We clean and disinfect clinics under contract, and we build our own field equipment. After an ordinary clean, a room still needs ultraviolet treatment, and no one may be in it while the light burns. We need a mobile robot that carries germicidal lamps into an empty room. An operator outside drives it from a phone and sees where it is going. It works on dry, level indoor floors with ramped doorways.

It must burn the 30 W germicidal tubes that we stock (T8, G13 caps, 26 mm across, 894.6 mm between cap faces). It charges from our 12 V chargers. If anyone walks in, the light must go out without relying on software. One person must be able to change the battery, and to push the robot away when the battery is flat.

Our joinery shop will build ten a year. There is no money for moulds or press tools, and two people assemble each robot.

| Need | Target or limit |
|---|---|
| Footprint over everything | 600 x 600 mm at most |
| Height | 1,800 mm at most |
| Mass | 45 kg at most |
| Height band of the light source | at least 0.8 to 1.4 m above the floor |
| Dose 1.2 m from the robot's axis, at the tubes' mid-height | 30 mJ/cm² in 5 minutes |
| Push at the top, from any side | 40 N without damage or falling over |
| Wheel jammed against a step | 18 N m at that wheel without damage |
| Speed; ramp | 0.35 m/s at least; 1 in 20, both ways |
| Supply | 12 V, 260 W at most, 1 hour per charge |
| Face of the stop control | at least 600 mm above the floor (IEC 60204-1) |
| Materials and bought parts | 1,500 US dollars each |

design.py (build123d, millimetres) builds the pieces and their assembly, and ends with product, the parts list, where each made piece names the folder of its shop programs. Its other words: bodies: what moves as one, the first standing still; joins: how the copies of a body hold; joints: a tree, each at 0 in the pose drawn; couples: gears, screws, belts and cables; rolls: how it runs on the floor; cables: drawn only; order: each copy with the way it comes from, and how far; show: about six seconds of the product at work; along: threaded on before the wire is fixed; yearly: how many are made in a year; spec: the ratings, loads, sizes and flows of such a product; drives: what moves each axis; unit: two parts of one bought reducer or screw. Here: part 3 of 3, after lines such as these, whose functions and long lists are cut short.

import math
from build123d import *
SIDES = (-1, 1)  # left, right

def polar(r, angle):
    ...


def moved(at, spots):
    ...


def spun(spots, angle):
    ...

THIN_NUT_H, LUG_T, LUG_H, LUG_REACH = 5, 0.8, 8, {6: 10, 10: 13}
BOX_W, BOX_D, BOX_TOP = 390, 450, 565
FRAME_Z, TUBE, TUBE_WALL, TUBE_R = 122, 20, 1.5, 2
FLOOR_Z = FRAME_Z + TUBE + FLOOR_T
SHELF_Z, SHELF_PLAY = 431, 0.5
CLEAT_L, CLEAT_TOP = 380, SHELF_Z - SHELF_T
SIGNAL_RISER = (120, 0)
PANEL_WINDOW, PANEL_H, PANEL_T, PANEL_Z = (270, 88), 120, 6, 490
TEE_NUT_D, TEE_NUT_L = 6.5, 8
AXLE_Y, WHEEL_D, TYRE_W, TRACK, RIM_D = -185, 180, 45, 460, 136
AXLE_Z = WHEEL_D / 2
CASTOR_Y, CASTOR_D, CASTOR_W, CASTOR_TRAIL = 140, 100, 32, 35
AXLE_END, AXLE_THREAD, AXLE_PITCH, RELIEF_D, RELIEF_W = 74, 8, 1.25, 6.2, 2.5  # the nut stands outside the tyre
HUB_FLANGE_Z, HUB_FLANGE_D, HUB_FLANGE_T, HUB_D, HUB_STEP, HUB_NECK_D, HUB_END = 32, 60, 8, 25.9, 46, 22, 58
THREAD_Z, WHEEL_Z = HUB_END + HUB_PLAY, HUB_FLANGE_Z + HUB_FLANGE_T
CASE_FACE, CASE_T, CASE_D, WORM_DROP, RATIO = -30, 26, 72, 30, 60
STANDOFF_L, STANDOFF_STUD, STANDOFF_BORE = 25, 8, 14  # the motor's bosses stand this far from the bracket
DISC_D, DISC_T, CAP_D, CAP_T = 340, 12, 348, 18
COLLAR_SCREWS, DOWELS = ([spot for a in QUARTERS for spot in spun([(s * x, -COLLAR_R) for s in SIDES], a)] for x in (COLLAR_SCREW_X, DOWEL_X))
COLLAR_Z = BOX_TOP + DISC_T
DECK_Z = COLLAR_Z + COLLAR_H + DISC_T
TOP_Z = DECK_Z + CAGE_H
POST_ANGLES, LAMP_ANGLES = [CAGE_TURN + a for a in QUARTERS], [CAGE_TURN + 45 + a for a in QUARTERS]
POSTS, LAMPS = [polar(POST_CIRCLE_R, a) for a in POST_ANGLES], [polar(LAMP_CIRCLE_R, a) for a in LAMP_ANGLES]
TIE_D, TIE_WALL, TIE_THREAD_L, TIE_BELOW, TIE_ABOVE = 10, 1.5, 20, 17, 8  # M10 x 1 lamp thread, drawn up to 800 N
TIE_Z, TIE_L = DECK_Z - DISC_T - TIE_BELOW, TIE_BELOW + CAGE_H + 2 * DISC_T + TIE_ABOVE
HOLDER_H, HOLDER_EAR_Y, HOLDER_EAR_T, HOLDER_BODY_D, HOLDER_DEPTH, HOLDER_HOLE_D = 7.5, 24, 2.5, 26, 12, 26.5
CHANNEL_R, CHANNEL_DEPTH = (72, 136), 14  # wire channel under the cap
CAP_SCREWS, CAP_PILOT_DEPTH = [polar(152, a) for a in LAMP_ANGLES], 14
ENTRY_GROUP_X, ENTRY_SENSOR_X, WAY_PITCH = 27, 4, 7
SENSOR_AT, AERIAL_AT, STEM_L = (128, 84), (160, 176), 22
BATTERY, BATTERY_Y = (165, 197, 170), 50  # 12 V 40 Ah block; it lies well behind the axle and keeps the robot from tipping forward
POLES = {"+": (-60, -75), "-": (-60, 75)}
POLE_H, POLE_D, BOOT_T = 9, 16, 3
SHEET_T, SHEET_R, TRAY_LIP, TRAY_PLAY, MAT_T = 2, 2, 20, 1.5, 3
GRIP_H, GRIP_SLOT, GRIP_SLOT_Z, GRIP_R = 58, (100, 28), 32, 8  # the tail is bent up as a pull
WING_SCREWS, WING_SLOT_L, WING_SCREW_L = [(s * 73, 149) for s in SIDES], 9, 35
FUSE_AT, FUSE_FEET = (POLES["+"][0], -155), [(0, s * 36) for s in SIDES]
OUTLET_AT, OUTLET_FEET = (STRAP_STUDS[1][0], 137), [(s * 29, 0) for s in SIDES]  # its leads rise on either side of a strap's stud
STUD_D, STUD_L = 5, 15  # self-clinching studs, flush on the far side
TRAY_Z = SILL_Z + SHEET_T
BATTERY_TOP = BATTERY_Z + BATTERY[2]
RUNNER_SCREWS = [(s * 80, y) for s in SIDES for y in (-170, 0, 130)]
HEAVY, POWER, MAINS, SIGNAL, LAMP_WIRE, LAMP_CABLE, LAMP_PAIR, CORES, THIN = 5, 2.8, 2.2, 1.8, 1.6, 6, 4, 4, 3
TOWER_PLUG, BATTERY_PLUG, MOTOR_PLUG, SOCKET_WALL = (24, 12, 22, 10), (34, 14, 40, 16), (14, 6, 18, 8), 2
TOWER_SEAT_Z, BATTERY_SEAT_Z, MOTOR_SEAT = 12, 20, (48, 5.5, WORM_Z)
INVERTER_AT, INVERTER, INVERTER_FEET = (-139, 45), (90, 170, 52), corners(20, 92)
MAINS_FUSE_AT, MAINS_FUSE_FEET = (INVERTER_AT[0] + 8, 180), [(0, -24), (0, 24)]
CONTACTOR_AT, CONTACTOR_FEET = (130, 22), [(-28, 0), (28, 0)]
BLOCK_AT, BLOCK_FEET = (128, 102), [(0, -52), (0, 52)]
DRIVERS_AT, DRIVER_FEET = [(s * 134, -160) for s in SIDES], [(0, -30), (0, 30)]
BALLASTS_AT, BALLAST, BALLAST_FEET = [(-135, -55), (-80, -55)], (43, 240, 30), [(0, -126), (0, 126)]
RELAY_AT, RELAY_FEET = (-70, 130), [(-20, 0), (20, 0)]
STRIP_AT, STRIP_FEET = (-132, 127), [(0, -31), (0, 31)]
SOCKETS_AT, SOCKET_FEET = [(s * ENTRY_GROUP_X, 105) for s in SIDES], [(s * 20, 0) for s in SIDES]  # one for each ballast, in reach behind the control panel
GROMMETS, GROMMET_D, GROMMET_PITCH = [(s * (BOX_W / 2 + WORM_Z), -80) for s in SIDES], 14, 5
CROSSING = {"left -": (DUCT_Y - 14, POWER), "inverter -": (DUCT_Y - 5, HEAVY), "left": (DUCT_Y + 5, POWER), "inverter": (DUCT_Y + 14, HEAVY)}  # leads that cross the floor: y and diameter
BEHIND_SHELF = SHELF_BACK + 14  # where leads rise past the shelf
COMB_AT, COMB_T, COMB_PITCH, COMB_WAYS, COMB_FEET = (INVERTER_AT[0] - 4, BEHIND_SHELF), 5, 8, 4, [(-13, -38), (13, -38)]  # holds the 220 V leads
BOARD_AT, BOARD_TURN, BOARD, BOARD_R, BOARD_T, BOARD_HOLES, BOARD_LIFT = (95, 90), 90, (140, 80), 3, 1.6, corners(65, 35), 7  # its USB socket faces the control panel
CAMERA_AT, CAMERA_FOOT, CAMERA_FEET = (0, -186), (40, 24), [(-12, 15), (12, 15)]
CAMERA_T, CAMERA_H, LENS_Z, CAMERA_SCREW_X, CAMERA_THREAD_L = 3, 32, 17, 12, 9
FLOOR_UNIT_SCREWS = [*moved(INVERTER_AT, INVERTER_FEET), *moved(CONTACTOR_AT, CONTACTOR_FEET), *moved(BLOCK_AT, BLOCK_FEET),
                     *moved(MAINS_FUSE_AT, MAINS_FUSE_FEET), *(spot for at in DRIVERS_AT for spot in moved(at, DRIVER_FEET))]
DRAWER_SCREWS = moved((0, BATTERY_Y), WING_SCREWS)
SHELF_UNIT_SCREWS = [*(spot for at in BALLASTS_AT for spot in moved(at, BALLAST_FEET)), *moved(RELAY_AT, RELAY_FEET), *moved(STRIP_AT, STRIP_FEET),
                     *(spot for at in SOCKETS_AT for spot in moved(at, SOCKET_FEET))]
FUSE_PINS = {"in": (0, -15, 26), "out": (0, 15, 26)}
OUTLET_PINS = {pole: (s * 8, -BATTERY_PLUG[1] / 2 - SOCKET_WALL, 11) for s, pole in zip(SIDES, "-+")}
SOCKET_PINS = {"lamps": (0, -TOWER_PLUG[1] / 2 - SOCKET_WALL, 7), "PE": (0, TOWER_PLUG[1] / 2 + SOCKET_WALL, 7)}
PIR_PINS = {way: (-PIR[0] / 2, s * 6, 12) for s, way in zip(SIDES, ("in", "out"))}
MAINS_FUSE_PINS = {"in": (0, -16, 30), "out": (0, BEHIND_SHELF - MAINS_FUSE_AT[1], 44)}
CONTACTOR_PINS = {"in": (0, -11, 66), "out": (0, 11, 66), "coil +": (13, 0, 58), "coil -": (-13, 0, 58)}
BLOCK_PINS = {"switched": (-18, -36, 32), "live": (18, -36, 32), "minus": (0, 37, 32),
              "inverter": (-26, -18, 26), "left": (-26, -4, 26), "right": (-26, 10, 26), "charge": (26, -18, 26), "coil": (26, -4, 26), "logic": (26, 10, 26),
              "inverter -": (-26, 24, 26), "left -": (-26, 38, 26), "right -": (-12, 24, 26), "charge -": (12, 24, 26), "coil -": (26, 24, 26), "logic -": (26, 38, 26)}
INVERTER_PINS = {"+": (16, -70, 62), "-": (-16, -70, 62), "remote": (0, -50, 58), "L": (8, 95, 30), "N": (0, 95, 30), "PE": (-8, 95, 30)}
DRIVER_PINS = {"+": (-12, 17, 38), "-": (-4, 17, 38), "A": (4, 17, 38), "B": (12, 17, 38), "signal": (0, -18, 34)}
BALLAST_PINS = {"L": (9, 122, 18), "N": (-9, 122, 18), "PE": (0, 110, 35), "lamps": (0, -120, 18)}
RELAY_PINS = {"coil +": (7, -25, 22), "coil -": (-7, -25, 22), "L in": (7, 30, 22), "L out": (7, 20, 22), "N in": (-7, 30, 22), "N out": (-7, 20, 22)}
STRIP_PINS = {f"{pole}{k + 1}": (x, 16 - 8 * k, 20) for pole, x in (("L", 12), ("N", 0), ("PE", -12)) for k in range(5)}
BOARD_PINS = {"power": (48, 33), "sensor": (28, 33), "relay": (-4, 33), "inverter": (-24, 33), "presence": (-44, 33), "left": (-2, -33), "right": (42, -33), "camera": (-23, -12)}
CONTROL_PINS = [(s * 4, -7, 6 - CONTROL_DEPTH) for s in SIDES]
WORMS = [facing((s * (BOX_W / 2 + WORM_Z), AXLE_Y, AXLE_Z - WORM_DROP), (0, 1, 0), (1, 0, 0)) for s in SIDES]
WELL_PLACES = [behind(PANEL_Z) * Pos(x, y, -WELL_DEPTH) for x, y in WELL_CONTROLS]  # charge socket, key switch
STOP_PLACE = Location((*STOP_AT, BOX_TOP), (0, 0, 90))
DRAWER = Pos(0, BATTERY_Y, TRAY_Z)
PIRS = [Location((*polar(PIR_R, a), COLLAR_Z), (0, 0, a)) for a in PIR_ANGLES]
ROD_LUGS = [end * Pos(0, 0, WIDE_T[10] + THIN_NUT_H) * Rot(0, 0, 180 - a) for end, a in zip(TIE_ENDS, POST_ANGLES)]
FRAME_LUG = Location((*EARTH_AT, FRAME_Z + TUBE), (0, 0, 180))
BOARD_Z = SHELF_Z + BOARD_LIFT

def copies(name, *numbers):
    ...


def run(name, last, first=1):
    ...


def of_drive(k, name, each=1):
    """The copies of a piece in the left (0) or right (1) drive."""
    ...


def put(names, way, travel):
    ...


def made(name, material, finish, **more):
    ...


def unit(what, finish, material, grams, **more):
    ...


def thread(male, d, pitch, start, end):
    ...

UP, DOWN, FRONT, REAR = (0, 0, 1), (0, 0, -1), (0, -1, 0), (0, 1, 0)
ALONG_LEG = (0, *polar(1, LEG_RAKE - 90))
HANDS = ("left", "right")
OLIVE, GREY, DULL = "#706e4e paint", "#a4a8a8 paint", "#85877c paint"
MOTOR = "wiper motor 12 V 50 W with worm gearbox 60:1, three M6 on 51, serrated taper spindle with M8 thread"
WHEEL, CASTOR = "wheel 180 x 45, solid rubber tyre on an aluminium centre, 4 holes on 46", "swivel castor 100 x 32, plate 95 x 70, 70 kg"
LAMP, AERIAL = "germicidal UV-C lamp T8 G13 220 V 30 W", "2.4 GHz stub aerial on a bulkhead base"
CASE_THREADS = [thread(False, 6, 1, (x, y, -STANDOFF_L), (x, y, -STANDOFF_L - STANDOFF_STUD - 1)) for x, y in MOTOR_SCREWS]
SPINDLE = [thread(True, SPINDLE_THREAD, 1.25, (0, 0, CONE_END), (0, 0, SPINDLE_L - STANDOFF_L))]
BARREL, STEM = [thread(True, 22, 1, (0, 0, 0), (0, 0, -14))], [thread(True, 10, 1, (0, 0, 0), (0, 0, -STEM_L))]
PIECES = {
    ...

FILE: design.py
    **made("Battery runner", "plywood", "plywood"), **made("Drawer keeper", "PETG", "black plastic"), **made("Lead comb", "PETG", "black plastic"),
    **made("Control well", "PETG", "black plastic"), **made("Holder cover", "PETG", "white plastic"),
    **made("Left bracket", "mild steel S235", DULL), **made("Right bracket", "mild steel S235", DULL), **made("Bearing housing", "aluminium 6061-T6", "aluminium"),
    **made("Stub axle", "steel C45", "blackened steel", threads=[thread(True, AXLE_THREAD, AXLE_PITCH, (0, 0, THREAD_Z + RELIEF_W), (0, 0, AXLE_END))]),
    **made("Coupling hub", "free-cutting steel 11SMnPb30", "blackened steel"), **made("Coupling disc", "acetal (POM)", "black plastic"), **made("Wheel hub", "aluminium 6061-T6", "aluminium"),
    **made("Inner spacer", "free-cutting steel 11SMnPb30", "blackened steel"), **made("Outer spacer", "aluminium 6061-T6", "aluminium"),
    **made("Foot ring", "plywood", GREY), **made("Collar board", "plywood", GREY), **made("Lamp deck", "plywood", GREY), **made("Top disc", "plywood", GREY), **made("Top cap", "plywood", GREY),
    **made("Post", "aluminium 6063-T6", "#8f999b paint"), **made("Post shoe", "aluminium 6061-T6", "aluminium"),
    **made("Tie rod", "aluminium 6061-T6", "aluminium", threads=[thread(True, TIE_D, 1, (0, 0, z), (0, 0, z + TIE_THREAD_L)) for z in (0, TIE_L - TIE_THREAD_L)]),
    "Left gear case": unit(MOTOR, DULL, "aluminium A380", 330, threads=CASE_THREADS), "Right gear case": unit(MOTOR, DULL, "aluminium A380", 330, threads=CASE_THREADS),
    "Motor can": unit(MOTOR, "#55564e paint", "steel", 480), "Armature": unit(MOTOR, "copper", "steel", 420), "Worm wheel": unit(MOTOR, "white plastic", "steel", 70, threads=SPINDLE),
    "Motor plug": unit("keyed plug with latches, 2 poles, 25 A", "black plastic", "PA6", 4), "Drive pin": unit("quick-release detent pin 5 x 22 with pull ring", "zinc steel", "steel C45", 8),
    "Motor stand-off": unit("hexagon stand-off M6x25, male-female", "zinc steel", "steel", 15,
                            threads=[thread(False, 6, 1, (0, 0, 0), (0, 0, 1 - STANDOFF_BORE)), thread(True, 6, 1, (0, 0, -STANDOFF_L), (0, 0, -STANDOFF_L - STANDOFF_STUD))]),
    "Tyre": unit(WHEEL, "#4a4a47 rubber", "rubber", 520), "Wheel centre": unit(WHEEL, "#a9a9a2 paint", "aluminium A380", 260),
    "Castor plate": unit(CASTOR, "zinc steel", "steel", 190), "Castor fork": unit(CASTOR, "zinc steel", "steel", 220), "Castor wheel": unit(CASTOR, "#1f2826 rubber", "rubber", 230),
    "UV lamp": unit(LAMP, "#c4fbff glass", "glass", 125), "Lamp cap": unit(LAMP, "aluminium", "aluminium", 6),
    "Lamp holder": unit("G13 twist-lock lamp holder 250 V 2 A, UV-resistant", "white plastic", "PBT-GF30", 12),
    "Battery": unit("sealed lead-acid battery 12 V 40 Ah", "#26282a plastic", "ABS", 13000), "Pole boot": unit("rubber boot for a battery pole", "black rubber", "rubber", 4),
    "Battery pad": unit("self-adhesive foam pad 40 x 30 x 4", "black rubber", "foam", 1), "Handle": unit("bridge handle, holes 140 apart", "black plastic", "PA6-GF30", 35),
    "Battery socket": unit("keyed battery socket, 2 poles, 50 A", "#8a8d90 plastic", "PC", 35), "Battery plug": unit("keyed battery plug with latches, 2 poles, 50 A", "#8a8d90 plastic", "PC", 30),

    "Wing screw": unit(f"wing screw DIN 316 M5x{WING_SCREW_L}", "zinc steel", "steel", 9, threads=[thread(True, 5, 0.8, (0, 0, 0), (0, 0, -WING_SCREW_L))]),
    "Leg glide": unit("ribbed glide for square tube 20 x 1.5", "black plastic", "PA6", 6), "Dowel": unit("fluted dowel 6 x 25", "beech", "beech", 0.5),
    "Inverter": unit("sine inverter 12 V to 220 V 300 W, with earthed neutral, 30 mA residual current device, remote on input, fan, and cut-outs for heat, overload and a low battery",
                     "#30343a paint", "aluminium", 800),
    "Main fuse": unit("MIDI fuse 40 A in its holder", "black plastic", "PA6", 45), "Contactor": unit("contactor 12 V 80 A, coil 4 W with diode", "#3a3a3a plastic", "PA6", 180),
    "Fuse block": unit("split-bus blade fuse block with minus bar, fuses 30, 15, 15, 7.5, 2 and 2 A", "black plastic", "PA6", 150),
    "Lamp fuse": unit("fuse 5 x 20 T 1 A 250 V in a finger-safe holder", "#8a8d90 plastic", "PA6", 20),
    "Motor driver": unit("H-bridge motor driver module BTS7960, 12 V 43 A", "#1d4f9c plastic", "aluminium", 70),
    "Ballast": unit("electronic ballast 220 V for two T8 tubes of 30 W, with flying lamp leads", "#9a9da0 paint", "steel", 300),
    "Lamp relay": unit("two-pole relay 250 V 10 A for lamp loads, coil 12 V, in a finger-safe socket", "#d08a2a plastic", "PC", 70),
    "Holding relay": unit("signal relay 12 V 12 mA for circuit boards, contacts 1 A", "black plastic", "copper", 2),
    "Mains terminal": unit("finger-safe terminal block 3 x 5, 250 V", "#d9d9d2 plastic", "PA6", 50),
    "Tower socket": unit("keyed finger-safe socket, 10 poles, 600 V", "white plastic", "PA6", 12), "Tower plug": unit("keyed plug with latches, 10 poles, 600 V", "white plastic", "PA6", 8),
    "Cable entry": unit("split cable entry plate with strain relief, 14 ways", "black plastic", "PA6", 25),
    "Motion sensor": unit("passive infrared motion sensor 12 V, 110 degrees, 8 m, with a 100 mA contact that opens on movement", "#86788c plastic", "ABS", 14),
    "Camera": unit("Wi-Fi camera module 5 V 1.5 W with image stabiliser and serial link", "black plastic", "ABS", 22, threads=[thread(False, 3, 0.5, (s * CAMERA_SCREW_X, 0, 0), (s * CAMERA_SCREW_X, -CAMERA_THREAD_L, 0)) for s in SIDES]),
    "Stop button": unit("latching emergency stop button 22 mm, normally closed, 10 A", "#c0281e plastic", "PA6", 45, threads=BARREL),
    "Key switch": unit("key switch 22 mm, 10 A", "chrome", "zinc", 55, threads=BARREL), "Charge socket": unit("polarised charge socket 22 mm, 2 poles, 10 A", "chrome", "zinc", 35, threads=BARREL),
    "Panel nut": unit("panel nut M22x1", "black plastic", "PA6", 2, threads=[thread(False, 22, 1, (0, 0, 0), (0, 0, 4))]),
    "UV sensor": unit("UV-C sensor 5 V with angled head", "#d8ecec plastic", "PTFE", 10, threads=STEM),
    "Aerial base": unit(AERIAL, "#23271f plastic", "ASA", 20, threads=STEM), "Aerial": unit(AERIAL, "#d5d8d4 plastic", "ASA", 6),
    "Tee nut": unit("pronged tee nut M5x8", "zinc steel", "steel", 3, threads=[thread(False, 5, 0.8, (0, 0, 1.2), (0, 0, -TEE_NUT_L))]),
    "Grommet": unit("rubber strain relief grommet 14 x 15 for two leads", "black rubber", "rubber", 3), "Board spacer": unit("nylon spacer 3.2 x 7 x 7", "white plastic", "PA6", 0.3),
    "Rod bush": unit("ribbed nylon end bush for M10 lamp tube", "white plastic", "PA6", 0.2),
    "Frame lug": unit("serrated ring terminal M6, angled", "tin", "copper", 1), "Rod lug": unit("serrated ring terminal M10, angled", "tin", "copper", 1.5),
    "Floor washer": unit("wide washer ISO 7093 M6", "zinc steel", "steel", 2.8), "Tower washer": unit("wide washer ISO 7093 M6", "zinc steel", "steel", 2.8),
    "Castor washer": unit("wide washer ISO 7093 M8", "zinc steel", "steel", 6.2), "Tie washer": unit("wide washer ISO 7093 M10", "zinc steel", "steel", 12),
    **{name: {"bought": what} for what, names in {
        "BEARING 6001": ["Bearing outer ring", "Bearing inner ring"], f"STUD M{STUD_D}x{STUD_L}": ["Drawer stud"],
        "ISO4017 M6x12": ["Rail bolt", "Earth screw"], "ISO4017 M6x45": ["Floor bolt"], "ISO4017 M6x55": ["Tower bolt"], "ISO4017 M8x50": ["Castor bolt"],
        "ISO4762 M6x20": ["Motor screw"], "ISO4762 M5x12": ["Wheel screw"], "ISO7380 M5x16": ["Hatch screw", "Panel screw", "Handle screw", "Entry screw"], "ISO7045 M3x10": ["Camera screw"],
        "ISO7040 M5": ["Drawer nut"], "ISO7040 M6": ["Floor nut", "Tower nut"], "ISO7040 M8": ["Castor nut", "Axle nut"],
        "ISO4032 M8": ["Spindle nut"], "ISO4035 M10x1": ["Tie nut", "Jam nut", "Stem nut"], "ISO7089 M8": ["Axle washer"], "ISO7089 M10": ["Lug washer", "Stem washer"],
        "WOOD 4x45": ["Batten screw", "Lid screw"], "WOOD 3x35": ["Shelf screw", "Foot screw", "Deck screw"], "WOOD 3x25": ["Cap screw", "Runner screw"],
        "TAPPING 3.5x13": ["Floor unit screw", "Shelf unit screw", "Mount screw"], "TAPPING 3.5x16": ["Bracket screw", "Comb screw", "Well screw"], "TAPPING 3.5x19": ["Keeper screw"],
        "TAPPING 2.9x9.5": ["Holder screw", "Cover screw", "Sensor screw"], "TAPPING 2.9x19": ["Board screw"]}.items() for name in names},
}

MEMBERS = ["Front member-1", "Middle member-1", "Castor member-1", "Rear member-1"]
SLEEVES = {"Side rail-1": run("Tapped boss", 4), "Side rail-2": run("Tapped boss", 8, 5), "Middle member-1": run("Bolt sleeve", 4, 3),
           "Castor member-1": copies("Castor sleeve", 1, 3), "Rear member-1": ["Tapped boss-9", *run("Bolt sleeve", 2), *copies("Castor sleeve", 2, 4)]}
END_WALLS = ["Front wall-1", "Rear wall-1"]
TURNING = {"Worm wheel": 1, "Coupling hub": 1, "Spindle nut": 1, "Coupling disc": 1, "Stub axle": 1, "Bearing inner ring": 2, "Inner spacer": 1, "Wheel hub": 1, "Drive pin": 1,
           "Axle washer": 1, "Axle nut": 1, "Wheel centre": 1, "Tyre": 1, "Wheel screw": 4}
TEE_NUTS_IN = {"Rear wall-1": run("Tee nut", 8), "Floor-1": run("Tee nut", 10, 9), "Lid-1": run("Tee nut", 14, 11)}

# Rail bolts, motor screws, stand-offs, spindle nuts, wheel screws and the upper tie nuts go on with medium thread locker.
# The bearings' outer rings slip into their H7 seat and are shut in between its lip and the bracket.
JOINS = [
    *[[member, rail, "weld"] for member in MEMBERS for rail in run("Side rail", 2)],  # MIG, ground flush on top
    *[[f"Tip leg-{n}", f"Side rail-{n}", "weld"] for n in (1, 2)],
    *[[f"Leg glide-{n}", f"Tip leg-{n}", "press"] for n in (1, 2)],  # their ribs are squeezed in the tube
    *[[name, tube, "solder"] for tube, names in SLEEVES.items() for name in names],  # silver-brazed by torch at both ends and filed flush
    *[[wall, "Floor-1", "glue"] for wall in END_WALLS + run("Side wall", 2)],  # the box is glued bare and painted as a whole
    *[[side, end, "glue"] for side in run("Side wall", 2) for end in END_WALLS],
    *[[f"Corner batten-{n + 1}", wall, "glue"] for n in range(4) for wall in (f"Side wall-{n // 2 + 1}", END_WALLS[n % 2])],
    *[[f"Cleat-{n}", f"Side wall-{n}", "glue"] for n in (1, 2)],
    *[[name, "Lid-1", "glue"] for name in run("Stiffener", 2)],
    *[[name, board, "press"] for board, names in TEE_NUTS_IN.items() for name in names],  # their prongs bite into the wood
    *[[f"Dowel-{n + 1}", f"Collar board-{n % 8 // 2 + 1}", "glue"] for n in range(16)],
    *[[name, "Floor-1", "snap"] for name in run("Grommet", 2)],
    ["Battery mat-1", "Battery tray-1", "glue"], *[[f"Battery pad-{n + 1}", f"Battery strap-{n // 2 + 1}", "glue"] for n in range(4)],
    *[[name, "Battery tray-1", "press"] for name in run("Drawer stud", 8)], *[[f"Drawer stud-{n + 8}", f"Battery strap-{n}", "press"] for n in (1, 2)],
    *[[name, "Battery-1", "press"] for name in run("Pole boot", 2)],
    *[[f"Rod bush-{n + 1}", f"Tie rod-{n % 4 + 1}", "press"] for n in range(8)],  # their ribs are squeezed in the bore
    *[[name, f"Stub axle-{k + 1}", "press"] for k in (0, 1) for name in of_drive(k, "Bearing inner ring", 2)],
    *[[f"Drive pin-{n}", f"Wheel hub-{n}", "snap"] for n in (1, 2)],
    *[[f"Tower plug-{n}", f"Tower socket-{n}", "snap"] for n in (1, 2)], ["Battery plug-1", "Battery socket-1", "snap"],
    *[[f"Motor plug-{k + 1}", f"{hand.title()} gear case-1", "snap"] for k, hand in enumerate(HANDS)],
    ["Holding relay-1", "Control board-1", "solder"],
    *[[f"Lamp cap-{2 * n + end + 1}", f"Lamp holder-{n + 4 * end + 1}", "snap"] for n in range(4) for end in (0, 1)],  # a quarter turn locks the pins in the holder's spring contacts
]


def drive_steps(k):
    """One drive is built on the bench and bolted to its rail; then its hub and wheel go on."""
    out, inward, hand, n = (SIDES[k], 0, 0), (-SIDES[k], 0, 0), HANDS[k], k + 1
    near, far = ([f"Bearing outer ring-{m}", f"Bearing inner ring-{m}"] for m in (2 * k + 1, 2 * k + 2))
    return [
        {"group": f"{hand} motor", "steps": [
            {"put": [f"{hand.title()} gear case-1", f"Motor can-{n}", f"Armature-{n}", f"Worm wheel-{n}"]}, put(f"Coupling hub-{n}", out, 30), put(f"Spindle nut-{n}", out, 20),
            put(of_drive(k, "Motor stand-off", 3), out, 30)]},
        {"group": f"{hand} drive", "steps": [
            {"put": [f"Bearing housing-{n}"]}, put(far, inward, 40), put(f"Outer spacer-{n}", inward, 30), put(f"Inner spacer-{n}", inward, 30), put(near, inward, 20),
            put(f"{hand.title()} bracket-1", inward, 50), put(f"Stub axle-{n}", inward, 110), put(f"Coupling disc-{n}", inward, 30),
            put(f"@{hand} motor", inward, 50), put(of_drive(k, "Motor screw", 3), out, 40)]},
        put(f"@{hand} drive", DOWN, 80), put(of_drive(k, "Rail bolt", 4), out, 50), put(f"Motor plug-{n}", REAR, 20),
        put(f"Wheel hub-{n}", out, 60), put(f"Axle washer-{n}", out, 30), put(f"Axle nut-{n}", out, 30),
        put([f"Wheel centre-{n}", f"Tyre-{n}"], out, 80), put(of_drive(k, "Wheel screw", 4), out, 40), {"put": [f"Drive pin-{n}"], "path": [[0, 0, HUB_NECK_D + 6], [40 * SIDES[k], 0, 0]]}]


def from_the_side(name, spots, lift):
    """Screws that are brought into the cage between its plates."""
    return [{"put": [f"{name}-{n + 1}"], "path": [[0, 0, lift], [x / 2, y / 2, 0]]} for n, (x, y) in enumerate(spots)]


def from_behind(names, lift, y):
    """What is brought in through an opening in the rear wall to its place at y."""
    return {"put": names, "path": [[0, 0, lift], [0, BOX_D / 2 + 20 - y, 0]]}


ORDER = [
    {"put": ["Side rail-1"]}, put(MEMBERS, (1, 0, 0), 30), put("Side rail-2", (1, 0, 0), 30), put(run("Tip leg", 2), DOWN, 30),
    put(SLEEVES["Side rail-1"], (-1, 0, 0), 30), put(SLEEVES["Side rail-2"], (1, 0, 0), 30), put(["Tapped boss-9", *run("Bolt sleeve", 4), *run("Castor sleeve", 4)], UP, 30),
    {"group": "box", "steps": [
        {"put": ["Floor-1"]}, put(run("Corner batten", 4), UP, 30), put(run("Batten screw", 4), DOWN, 50), put(TEE_NUTS_IN["Floor-1"], DOWN, 20),
        put("Battery runner-1", UP, 30), put(run("Runner screw", len(RUNNER_SCREWS)), DOWN, 30), put("Drawer keeper-1", UP, 20), put(run("Keeper screw", 2), UP, 30),
        put("Side wall-1", (-1, 0, 0), 30), put("Side wall-2", (1, 0, 0), 30), put("Cleat-1", (1, 0, 0), 40), put("Cleat-2", (-1, 0, 0), 40),
        put("Front wall-1", FRONT, 30), put("Rear wall-1", REAR, 30), put(TEE_NUTS_IN["Rear wall-1"], FRONT, 20), put(run("Grommet", 2), UP, 30)]},
    put("@box", UP, 30), put(run("Floor washer", 4), UP, 20), put(run("Floor bolt", 4), UP, 60), put(run("Floor nut", 4), DOWN, 20), put(run("Leg glide", 2), ALONG_LEG, 20),
    put("Frame lug-1", UP, 30), put("Earth screw-1", UP, 30),
    put(["Castor plate-1", "Castor fork-1", "Castor wheel-1"], DOWN, 30), put(run("Castor bolt", 4), DOWN, 60), put(run("Castor washer", 4), UP, 30), put(run("Castor nut", 4), UP, 30),
    *drive_steps(0), *drive_steps(1),
    {"put": ["Inverter-1"], "path": [[0, 0, 100], [30, 0, 0], [0, 0, 320]]},
    put(["Lamp fuse-1", "Contactor-1", "Fuse block-1", *run("Motor driver", 2)], UP, 410), put(run("Floor unit screw", len(FLOOR_UNIT_SCREWS)), UP, 30),
    {"group": "camera", "steps": [{"put": ["Camera bracket-1"]}, put("Camera-1", FRONT, 20), put(run("Camera screw", 2), REAR, 30)]},
    {"group": "board", "steps": [{"put": ["Control board-1"]}, put("Holding relay-1", UP, 20)]},
    {"group": "shelf", "steps": [
        {"put": ["Shelf-1"]}, put("Lead comb-1", DOWN, 20), put(run("Comb screw", 2), DOWN, 30),
        put([*run("Ballast", 2), "Lamp relay-1", "Mains terminal-1", *run("Tower socket", 2)], UP, 30), put(run("Shelf unit screw", len(SHELF_UNIT_SCREWS)), UP, 30),
        put(run("Board spacer", 4), UP, 20), put("@board", UP, 20), put(run("Board screw", 4), UP, 30), put("Camera pad-1", UP, 20), put("@camera", UP, 20), put(run("Bracket screw", 2), UP, 40)]},
    put("@shelf", UP, 160), put(run("Shelf screw", 4), UP, 40),
    {"group": "collar", "steps": [
        {"put": ["Foot ring-1"]}, put(run("Motion sensor", 4), UP, 20), put(run("Sensor screw", 8), UP, 30),
        put(run("Dowel", 8), UP, 20), put(run("Collar board", 4), UP, 20), put(run("Foot screw", 8), DOWN, 40), put(run("Dowel", 16, 9), UP, 20)]},
    {"group": "top", "steps": [{"put": ["Top disc-1"]}, put(run("Lamp holder", 8, 5), DOWN, 20), put(run("Holder screw", 16, 9), DOWN, 20)]},
    # The tie rods are set in their shoes in plain sight, and the posts go over them. The cage is wired on the bench, as far as its two plugs
    {"group": "cage", "steps": [
        {"put": ["Lamp deck-1"]}, put([*run("Lamp holder", 4), "UV sensor-1"], UP, 30), put(run("Holder screw", 8), UP, 20), put("Stem washer-1", DOWN, 20), put("Stem nut-1", DOWN, 20),
        put(run("Holder cover", 4), DOWN, 20), put(run("Cover screw", 8), DOWN, 20),
        put(run("Post shoe", 4), UP, 20), put(run("Tie rod", 4), UP, 50), put(run("Post", 4), UP, TIE_L), put(run("Post shoe", 8, 5), UP, 50), put("@top", UP, 40),
        put(run("Tie washer", 4), DOWN, 20), put(run("Tie nut", 4), DOWN, 20), put(run("Rod lug", 4), DOWN, 20), put(run("Lug washer", 4), DOWN, 20), put(run("Jam nut", 4), DOWN, 20),
        put(run("Rod bush", 4), DOWN, 20), put(run("Tie washer", 8, 5), UP, 20), put(run("Tie nut", 8, 5), UP, 20), put(run("Rod bush", 8, 5), UP, 20),
        put("Top cap-1", UP, 20), *from_the_side("Cap screw", CAP_SCREWS, -30), put(run("Mount screw", 2), UP, 20)]},
    # The plugs drop through the lid's window as the cage comes down, and the split entry plate closes round their cables. Lid and tower go on and off as one
    {"group": "lid", "steps": [
        {"put": ["Lid-1"]}, put(run("Stiffener", 2), DOWN, 20), put(TEE_NUTS_IN["Lid-1"][:2], DOWN, 20), put(TEE_NUTS_IN["Lid-1"][2:], UP, 20),
        put(["Aerial base-1", "Aerial-1"], UP, 30), put("Stem washer-2", DOWN, 20), put("Stem nut-2", DOWN, 20),
        put("Stop button-1", UP, 60), put("Panel nut-3", DOWN, 60), put("Handle-2", UP, 20), put(run("Handle screw", 2), UP, 30),
        put("@collar", UP, 30), put(run("Tower washer", 4), UP, 20), put(run("Tower bolt", 4), UP, 60), put(run("Tower washer", 8, 5), DOWN, 20), put(run("Tower nut", 4), DOWN, 20),
        put("@cage", UP, 40), *from_the_side("Deck screw", COLLAR_SCREWS, 40), put("Cable entry-1", DOWN, 20), put(run("Entry screw", 2), DOWN, 30)]},
    put("@lid", UP, 60), put(run("Lid screw", 4), UP, 50), from_behind(run("Tower plug", 2), 20, SOCKETS_AT[0][1]),
    {"group": "controls", "steps": [
        {"put": ["Control well-1"]}, put(["Charge socket-1", "Key switch-1"], REAR, 90), put(run("Panel nut", 2), FRONT, 60), put("Control panel-1", REAR, 20), put(run("Well screw", 4), REAR, 30)]},
    put("@controls", REAR, 100), put(run("Panel screw", 4), REAR, 30),
    *[{"group": f"strap {n}", "steps": [
        {"put": [f"Battery strap-{n}"]}, put(f"Drawer stud-{n + 8}", DOWN, 20), put(f"Battery pad-{2 * n - 1}", DOWN, 20), put(f"Battery pad-{2 * n}", inward, 20)]} for n, inward in ((1, FRONT), (2, REAR))],
    {"group": "drawer", "steps": [
        {"put": ["Battery tray-1"]}, put(run("Drawer stud", 8), DOWN, 20), put(["Battery mat-1", "Main fuse-1", "Battery socket-1"], UP, 30), put("Battery-1", UP, 30),
        put("@strap 1", UP, 180), put("@strap 2", UP, 180), put("Handle-1", UP, 20), put(run("Drawer nut", 10), UP, 20), put(run("Pole boot", 2), UP, 20)]},
    put("@drawer", REAR, BOX_D), from_behind(run("Wing screw", 2), GRIP_H + WING_SCREW_L, DRAWER_SCREWS[0][1]), from_behind(["Battery plug-1"], GRIP_H, BATTERY_Y + OUTLET_AT[1]),
    put("Hatch-1", REAR, 20), put(run("Hatch screw", 4), REAR, 30),
    *[{**put([f"UV lamp-{n + 1}", *copies("Lamp cap", 2 * n + 1, 2 * n + 2)], (*polar(1, a), 0), 100), "turn": {"at": [*LAMPS[n], DECK_Z], "axis": UP, "angle": 90}} for n, a in enumerate(LAMP_ANGLES)],
]


def lead(d, finish, *points):
    """A cable along these points, with each corner rounded."""
    points = [Vector(p) for p in points]
    points = [p for k, p in enumerate(points) if k == 0 or (p - points[k - 1]).length > 0.01]
    ways = [(b - a).normalized() for a, b in zip(points, points[1:])]
    room = [(b - a).length / (2 - (k == 0) - (k == len(ways) - 1) or 1) for k, (a, b) in enumerate(zip(points, points[1:]))]
    through = [(points[0], ways[0])]
    for k, (before, after) in enumerate(zip(ways, ways[1:])):
        back = min(BEND * d * math.tan(math.radians(before.get_angle(after)) / 2), room[k], room[k + 1])
        through += [(points[k + 1] - before * back, before), (points[k + 1] + after * back, after)]
    through.append((points[-1], ways[-1]))
    through = [stop for k, stop in enumerate(through) if k == 0 or (stop[0] - through[k - 1][0]).length > 0.05]
    return {"d": d, "finish": f"{finish} rubber", "through": [["chassis", [round(v, 2) for v in p], [round(v, 3) for v in way]] for p, way in through]}


def pins(at, z, table):
    return {name: (at[0] + x, at[1] + y, z + h) for name, (x, y, h) in table.items()}


def level(point, z):
    return (point[0], point[1], z)


def arch(d, finish, a, b, z, *via):
    """From one upright terminal to another, at height z."""
    return lead(d, finish, a, level(a, z), *via, level(b, z), b)


def across(finish, way, b, z):
    """From the fuse block to the left side, through the duct under the runner."""
    y, d = CROSSING[way]
    low = FLOOR_Z + d / 2
    return arch(d, finish, fuses[way], b, z, (CROSSING_X, y, z), (CROSSING_X, y, low), (-CROSSING_X, y, low), (-CROSSING_X, y, z))


def down_the_back(d, finish, a, b, z, under):
    """From a device in the control well, at height z to behind the shelf, and at height under to a terminal on the floor; pulled straight, it lets the panel come 120 out."""
    return lead(d, finish, a, level(a, z), (a[0], BEHIND_SHELF, z), (a[0], BEHIND_SHELF, under), level(b, under), b)


def point_on(place, at):
    return tuple((place * Pos(*at)).position)


BEND, CROSSING_X, UNDER_SHELF, OVER_SHELF = 4.5, 118, CLEAT_TOP - 4, SHELF_Z + 64
EARTH, SENSOR_WIRE = "#9ac83c", "#7a4a78"
battery = pins((0, BATTERY_Y), BATTERY_TOP, {pole: (*at, POLE_H) for pole, at in POLES.items()})
fuse, outlet = (pins((x, BATTERY_Y + y), TRAY_Z, table) for (x, y), table in ((FUSE_AT, FUSE_PINS), (OUTLET_AT, OUTLET_PINS)))
contactor, fuses, inverter = (pins(at, FLOOR_Z, table) for at, table in ((CONTACTOR_AT, CONTACTOR_PINS), (BLOCK_AT, BLOCK_PINS), (INVERTER_AT, INVERTER_PINS)))
drivers, ballasts, sockets = [pins(at, FLOOR_Z, DRIVER_PINS) for at in DRIVERS_AT], [pins(at, SHELF_Z, BALLAST_PINS) for at in BALLASTS_AT], [pins(at, SHELF_Z, SOCKET_PINS) for at in SOCKETS_AT]
relay, strip, lamp_fuse = pins(RELAY_AT, SHELF_Z, RELAY_PINS), pins(STRIP_AT, SHELF_Z, STRIP_PINS), pins(MAINS_FUSE_AT, FLOOR_Z, MAINS_FUSE_PINS)
board = pins(BOARD_AT, BOARD_Z, {name: (*at, BOARD_T) for name, at in zip(BOARD_PINS, spun(BOARD_PINS.values(), BOARD_TURN))})
charge, key_switch, stop = ([point_on(place, pin) for pin in CONTROL_PINS] for place in (*WELL_PLACES, STOP_PLACE))


def beside(point, dx=0.0, dy=0.0):
    return (point[0] + dx, point[1] + dy, point[2])


def drawer_leads():
    """They travel with the drawer: the plus pole through the main fuse and back over the battery, and the minus pole, to the socket."""
    high, over, aside = BATTERY_TOP + 34, BATTERY_TOP + 22, 56
    plus, minus = (beside(outlet[pole], 0, -18) for pole in "+-")
    past_handle = [(aside, battery[pole][1], over) for pole in "+-"]
    return [arch(HEAVY, "red", battery["+"], fuse["in"], high), lead(HEAVY, "red", fuse["out"], level(fuse["out"], over), *past_handle, level(plus, over), plus, outlet["+"]),
            lead(HEAVY, "black", battery["-"], level(battery["-"], high), level(minus, high), minus, outlet["-"])]


def supply_leads():
    low = FLOOR_Z
    minus, plus = (point_on(DRAWER * Pos(*OUTLET_AT, BATTERY_SEAT_Z), (OUTLET_PINS[pole][0], 0, BATTERY_PLUG[2])) for pole in "-+")
    return [
        arch(HEAVY, "red", plus, beside(contactor["in"], -HEAVY / 2), low + 140, (CROSSING_X, plus[1] - 10, low + 140)),
        arch(HEAVY, "black", minus, fuses["minus"], low + 150, (CROSSING_X, minus[1], low + 150)),
        arch(HEAVY, "red", contactor["out"], fuses["switched"], low + 90), arch(HEAVY, "red", beside(contactor["in"], HEAVY / 2), fuses["live"], low + 104),
        across("red", "inverter", inverter["+"], low + 84), across("black", "inverter -", inverter["-"], low + 116),
        across("red", "left", drivers[0]["+"], low + 96), across("black", "left -", drivers[0]["-"], low + 126),
        arch(POWER, "red", fuses["right"], drivers[1]["+"], low + 104, (106, -110, low + 104)), arch(POWER, "black", fuses["right -"], drivers[1]["-"], low + 132, (116, -110, low + 132))]


def motor_leads():
    y, z = AXLE_Y + MOTOR_SEAT[0] + MOTOR_PLUG[2], AXLE_Z + MOTOR_SEAT[1]
    return [lead(POWER, finish, (x + dx, y, z), (x + dx, hole_y, z), (x + dx, hole_y, FLOOR_Z + 62), level(driver[pole], FLOOR_Z + 62), driver[pole])
            for (x, hole_y), driver in zip(GROMMETS, drivers) for dx, pole, finish in ((-GROMMET_PITCH / 2, "A", "yellow"), (GROMMET_PITCH / 2, "B", "#7a4a78"))]


def stop_circuit():
    loop, coil = PANEL_Z - 30, contactor["coil +"]
    to_key, to_coil = beside(stop[0], 68), beside(stop[1], 46)
    return [down_the_back(SIGNAL, "orange", key_switch[0], fuses["coil"], loop, UNDER_SHELF - 8),
            lead(SIGNAL, "orange", stop[0], to_key, level(to_key, loop), level(key_switch[1], loop), key_switch[1]),
            lead(SIGNAL, "orange", stop[1], to_coil, level(to_coil, UNDER_SHELF - 4), level(coil, UNDER_SHELF - 4), coil),
            arch(SIGNAL, "black", contactor["coil -"], fuses["coil -"], FLOOR_Z + 76),
            down_the_back(MAINS, "red", charge[0], fuses["charge"], loop, UNDER_SHELF), down_the_back(MAINS, "black", charge[1], fuses["charge -"], loop, UNDER_SHELF - 4)]


def signal_leads():
    hole_x, hole_y = SIGNAL_RISER
    lens_z, aerial_foot = SHELF_Z + MAT_T + LENS_Z, (*AERIAL_AT, BOX_TOP - STEM_L)
    camera_top = (CAMERA_AT[0], CAMERA_AT[1] - 7, lens_z + 13)

    def through_shelf(d, a, x, y, z, b):
        return lead(d, "grey", a, level(a, UNDER_SHELF), (x, y, UNDER_SHELF), (x, y, z), level(b, z), b)

    out = [lead(SIGNAL, finish, fuses[way], level(fuses[way], UNDER_SHELF - 30), (130 + dx, BEHIND_SHELF, UNDER_SHELF - 30), (130 + dx, BEHIND_SHELF, OVER_SHELF - 20),
                level(beside(board["power"], 0, -dx), OVER_SHELF - 20), beside(board["power"], 0, -dx)) for finish, way, dx in (("red", "logic", -1.25), ("black", "logic -", 1.25))]
    out += [through_shelf(CORES, driver["signal"], hole_x + 8 * s, hole_y, OVER_SHELF - 16 + 4 * s, board[hand]) for s, hand, driver in zip(SIDES, HANDS, drivers)]
    out += [through_shelf(THIN, inverter["remote"], hole_x - 40, hole_y - 8, OVER_SHELF - 28, board["inverter"])]
    out += [arch(SIGNAL, finish, beside(board["relay"], 0, dx), relay[pole], OVER_SHELF - 24 - 2 * dx, (-ENTRY_GROUP_X, 80, OVER_SHELF - 24 - 2 * dx))
            for finish, pole, dx in (("red", "coil +", 1.25), ("black", "coil -", -1.25))]
    return out + [arch(THIN, "black", beside(camera_top, 6), board["camera"], OVER_SHELF - 10),
                  lead(SIGNAL, "black", beside(camera_top, 13), level(beside(camera_top, 13), OVER_SHELF + 20), level(aerial_foot, OVER_SHELF + 20), aerial_foot)]


def sensor_leads():
    """Through the entry plate to plugs on the board: one cable from the UV sensor, and one that runs round the four motion sensors."""
    def behind_sensor(place, way):
        x, y, z = PIR_PINS[way]
        return [point_on(place, (x - 20, y, z)), point_on(place, (x, y, z))]

    def from_board(pin, x, low, high, *rest):
        return lead(THIN, SENSOR_WIRE, board[pin], level(board[pin], low), (x, 0, low), (x, 0, high), *rest)

    uv, first = (*SENSOR_AT, DECK_Z - STEM_L), behind_sensor(PIRS[0], "in")
    return [from_board("sensor", ENTRY_SENSOR_X, OVER_SHELF, COLLAR_Z + 24, level(uv, COLLAR_Z + 24), uv), from_board("presence", -ENTRY_SENSOR_X, OVER_SHELF - 8, first[0][2], *first),
            *(lead(THIN, SENSOR_WIRE, *behind_sensor(a, "out")[::-1], *behind_sensor(b, "in")) for a, b in zip(PIRS, PIRS[1:]))]


def lug_end(place, d):
    return point_on(place, (LUG_REACH[d], 0, LUG_H))


def mains_leads():
    top, frame = SHELF_Z + 44, lug_end(FRAME_LUG, 6)
    last_way = (COMB_AT[0] - (COMB_WAYS - 1) * COMB_PITCH / 2, BEHIND_SHELF, BATTERY_TOP)

    def riser(finish, a, b, z):
        return lead(MAINS, finish, a, (a[0], BEHIND_SHELF, a[2]), (a[0], BEHIND_SHELF, z), level(b, z), b)

    def feed(finish, a, b, z, way=16):
        return lead(MAINS, finish, a, level(a, z), (b[0], b[1] + way, z), beside(b, 0, way), b)

    out = [lead(MAINS, "brown", inverter["L"], lamp_fuse["in"]), arch(MAINS, "brown", lamp_fuse["out"], relay["L in"], top), riser("blue", inverter["N"], relay["N in"], top - 6),
           arch(MAINS, "brown", relay["L out"], strip["L1"], top + 2), arch(MAINS, "blue", relay["N out"], strip["N1"], top - 8, (strip["L1"][0], strip["L1"][1] + 8, top - 8)),
           riser(EARTH, inverter["PE"], strip["PE1"], top),
           lead(MAINS, EARTH, frame, level(frame, BATTERY_TOP - 60), level(last_way, BATTERY_TOP - 60), level(last_way, top + 6), level(strip["PE2"], top + 6), strip["PE2"])]
    for k, (ballast, socket) in enumerate(zip(ballasts, sockets)):
        turn, end = beside(ballast["lamps"], 0, -26), socket["lamps"]
        out += [feed("brown", strip[f"L{5 - k}"], ballast["L"], top - 4 + 4 * k), feed("blue", strip[f"N{5 - k}"], ballast["N"], top - 2 + 4 * k), arch(MAINS, EARTH, strip[f"PE{5 - k}"], ballast["PE"], top + 12 + 4 * k),
                feed(EARTH, beside(strip["PE3"], 2.4 * k - 1.2), socket["PE"], top + 30 - 4 * k, 20),
                lead(LAMP_CABLE, "white", ballast["lamps"], turn, level(turn, OVER_SHELF + 8), (end[0], 30 * k - 110, OVER_SHELF + 8), (end[0], 30 * k - 50, end[2]), end)]
    return out


def tower_leads():
    """Each plug serves two lamps: a sheathed pair to the lower holder, one up the tie rod to the upper holder, and an earth to the rod."""
    plug_z, sheath_z, arch_z = SHELF_Z + TOWER_SEAT_Z + TOWER_PLUG[2], TIE_Z + TIE_L, TOP_Z + DISC_T + CHANNEL_DEPTH - LAMP_WIRE / 2 - 0.1
    out = []
    for post, lamp, a, lug in zip(POSTS, LAMPS, POST_ANGLES, ROD_LUGS):
        (socket_x, socket_y), row = SOCKETS_AT[lamp[0] > 0], math.copysign(WAY_PITCH / 2, lamp[1])
        left, right = sorted([(*post, sheath_z), (*lamp, DECK_Z - HOLDER_DEPTH)])
        for way, d, finish, end in ((-1, LAMP_PAIR, "white", left), (0, LAMP_WIRE, EARTH, lug_end(lug, 10)), (1, LAMP_PAIR, "white", right)):
            x, under, over = socket_x + way * WAY_PITCH, OVER_SHELF + 14 + row, COLLAR_Z + 40 + 6 * (way == 0)
            out.append(lead(d, finish, (x, socket_y + row, plug_z), (x, socket_y + row, under), (x, row, under), (x, row, over), level(end, over + 8), end))
        for s in SIDES:  # the sheath ends at the top of the rod; its two cores go on under the cap
            bore, contact = moved(post, [polar(LAMP_PAIR / 4 * s, a)])[0], moved(lamp, [polar(6 * s, a + 45)])[0]
            out.append(lead(LAMP_WIRE, "white", (*bore, sheath_z), (*bore, arch_z), (*contact, arch_z), (*contact, TOP_Z + HOLDER_DEPTH)))
    return out


# Supply rails
#   12 V live: battery 40 Ah, main fuse 40 A and battery plug 50 A, both on the drawer; 6 mm2 to the contactor and on to the fuse block's live bus: charge socket 7.5 A on 0.75 mm2, stop circuit 2 A on 0.35 mm2.
#   Stop circuit: fuse, key switch, stop button, contactor coil (0.35 A), minus bar. Either switch drops the contactor, and with it drives and lamps.
#   12 V switched: contactor 80 A, 6 mm2 to the fuse block. Inverter 30 A on 6 mm2 (13 A in use); each motor driver 15 A on 1.5 mm2; control board 2 A on 0.35 mm2.
#   12 V clear, 67 mA: from J7 through the contacts of the four motion sensors in series, back, and through the holding relay's own contact on the control board.
#     It feeds the lamp relay's coil, the inverter's remote input and, through a diode, the holding relay's coil (12 mA),
#     so a person or a broken lead drops all three, whatever the program does, and they stay off until the lamps are started again from the phone. The controller reads the loop.
#   Start pulse: Q4 and Q5, in series and on separate outputs, empty 100 uF into the holding relay's coil (1 kilohm), so one that fails shorted can't set the relay.
#     The capacitor fills from 12 V through 47 kilohms, so with both stuck only 0.25 mA keeps flowing, too little to set the relay again.
#   5 V, 1 A: converter on the control board. Feeds controller, gyro, drivers' logic, camera and UV sensor.
#   220 V, 0.62 A: inverter (neutral earthed inside it, ahead of its 30 mA residual current device), lamp fuse 1 A, lamp relay in both cores, terminal block, two ballasts; 0.75 mm2.
#   Earth: from the terminal block to the inverter, each ballast, the frame's earth screw and two bridged poles of each tower socket, one for each tie rod.
# Loads and inputs
#   Each wheel motor (4 A running, 14 A stalled): its own 43 A H-bridge, two leads through a floor grommet to the motor's plug; six cores from J2 (left) or J3 (right), which also report its current.
#     The controller holds the two motors together to 15 A. In reverse it holds each to 2 N m, too little to tip the robot at a table's edge. The gyro on the board holds the heading, and stops the drives at 6 degrees of tilt.
#   No brake or encoder: the worm, with a lead angle of 5 degrees, holds.
#   Lamps: two on each ballast, by sleeved leads to its own socket, then from the plug a sheathed PTFE pair to each holder. They burn only while the robot stands.
#     Two channels put them out. Lamp relay coil: Q1 on J4. Inverter's remote input: Q3 on J8, which conducts only while the controller's loop runs and the phone answers.
#   Motion sensors: four cores from J7. Camera and phone link: four cores from J5, and a coaxial lead to the aerial. UV sensor: three cores from J6. The inverter drives its own fan.
# Ties every 100 along the bundles, the leads' crimped ends and their plugs on the board, the stop button and the aerial are left out
CABLES = drawer_leads() + supply_leads() + motor_leads() + stop_circuit() + signal_leads() + sensor_leads() + mains_leads() + tower_leads()

product = {
    "name": "UV-C disinfection mobile robot",
    "yearly": 10,
    "pieces": PIECES,
    "bodies": {
        "chassis": ["Side rail-1"],
        **{f"{hand} wheel": [copy for name, each in TURNING.items() for copy in of_drive(k, name, each)] for k, hand in enumerate(HANDS)},
        **{f"{hand} armature": of_drive(k, "Armature") for k, hand in enumerate(HANDS)},
        "castor fork": ["Castor fork-1"], "castor wheel": ["Castor wheel-1"]},
    "joins": JOINS,
    "joints": [
        *[{"name": f"{hand} wheel", "type": "hinge", "on": "chassis", "moves": f"{hand} wheel", "at": [s * TRACK / 2, AXLE_Y, AXLE_Z], "axis": [1, 0, 0]} for s, hand in zip(SIDES, HANDS)],
        *[{"name": f"{hand} armature", "type": "hinge", "on": "chassis", "moves": f"{hand} armature", "at": list(worm.position), "axis": REAR} for worm, hand in zip(WORMS, HANDS)],
        {"name": "castor swivel", "type": "hinge", "on": "chassis", "moves": "castor fork", "at": [0, CASTOR_Y, FRAME_Z - 12], "axis": UP},
        {"name": "castor wheel", "type": "hinge", "on": "castor fork", "moves": "castor wheel", "at": [CASTOR_TRAIL, CASTOR_Y, CASTOR_D / 2], "axis": FRONT}],
    "couples": [{"follows": f"{hand} armature", "drive": f"{hand} wheel", "ratio": RATIO, "between": [f"Armature-{k + 1}", f"Worm wheel-{k + 1}"], "unit": True} for k, hand in enumerate(HANDS)],
    "drives": [{"joint": f"{hand} wheel", "by": [f"Motor can-{k + 1}", f"Armature-{k + 1}"], "rated": 4, "peak": 18, "speed": 270, "brake": False} for k, hand in enumerate(HANDS)],
    "rolls": {"along": FRONT, "wheels": [[f"{hand} wheel", f"Tyre-{k + 1}"] for k, hand in enumerate(HANDS)]},
    "cables": CABLES,
    "order": ORDER,
    "show": [{"light": True, "seconds": 1}, {"light": False, "seconds": 0.2}, {"move": {"castor swivel": 90, "roll": 80}, "seconds": 0.5}, {"move": {"roll": 600, "castor wheel": 596}, "seconds": 1.4},
             {"move": {"castor swivel": 270, "roll": 520}, "seconds": 0.7}, {"move": {"roll": 300, "castor wheel": 848}, "seconds": 0.8}, {"light": True, "seconds": 2}],
    "spec": {"grams": 40000, "size": [None, None, 1600], "volts": 12, "watts": 260, "run_hours": 1,
             "loads": [{"on": "Top cap-1", "newtons": 40, "way": [1, 0, 0]}, *[{"joint": f"{hand} wheel", "newton_metres": 18} for hand in HANDS]]},
}
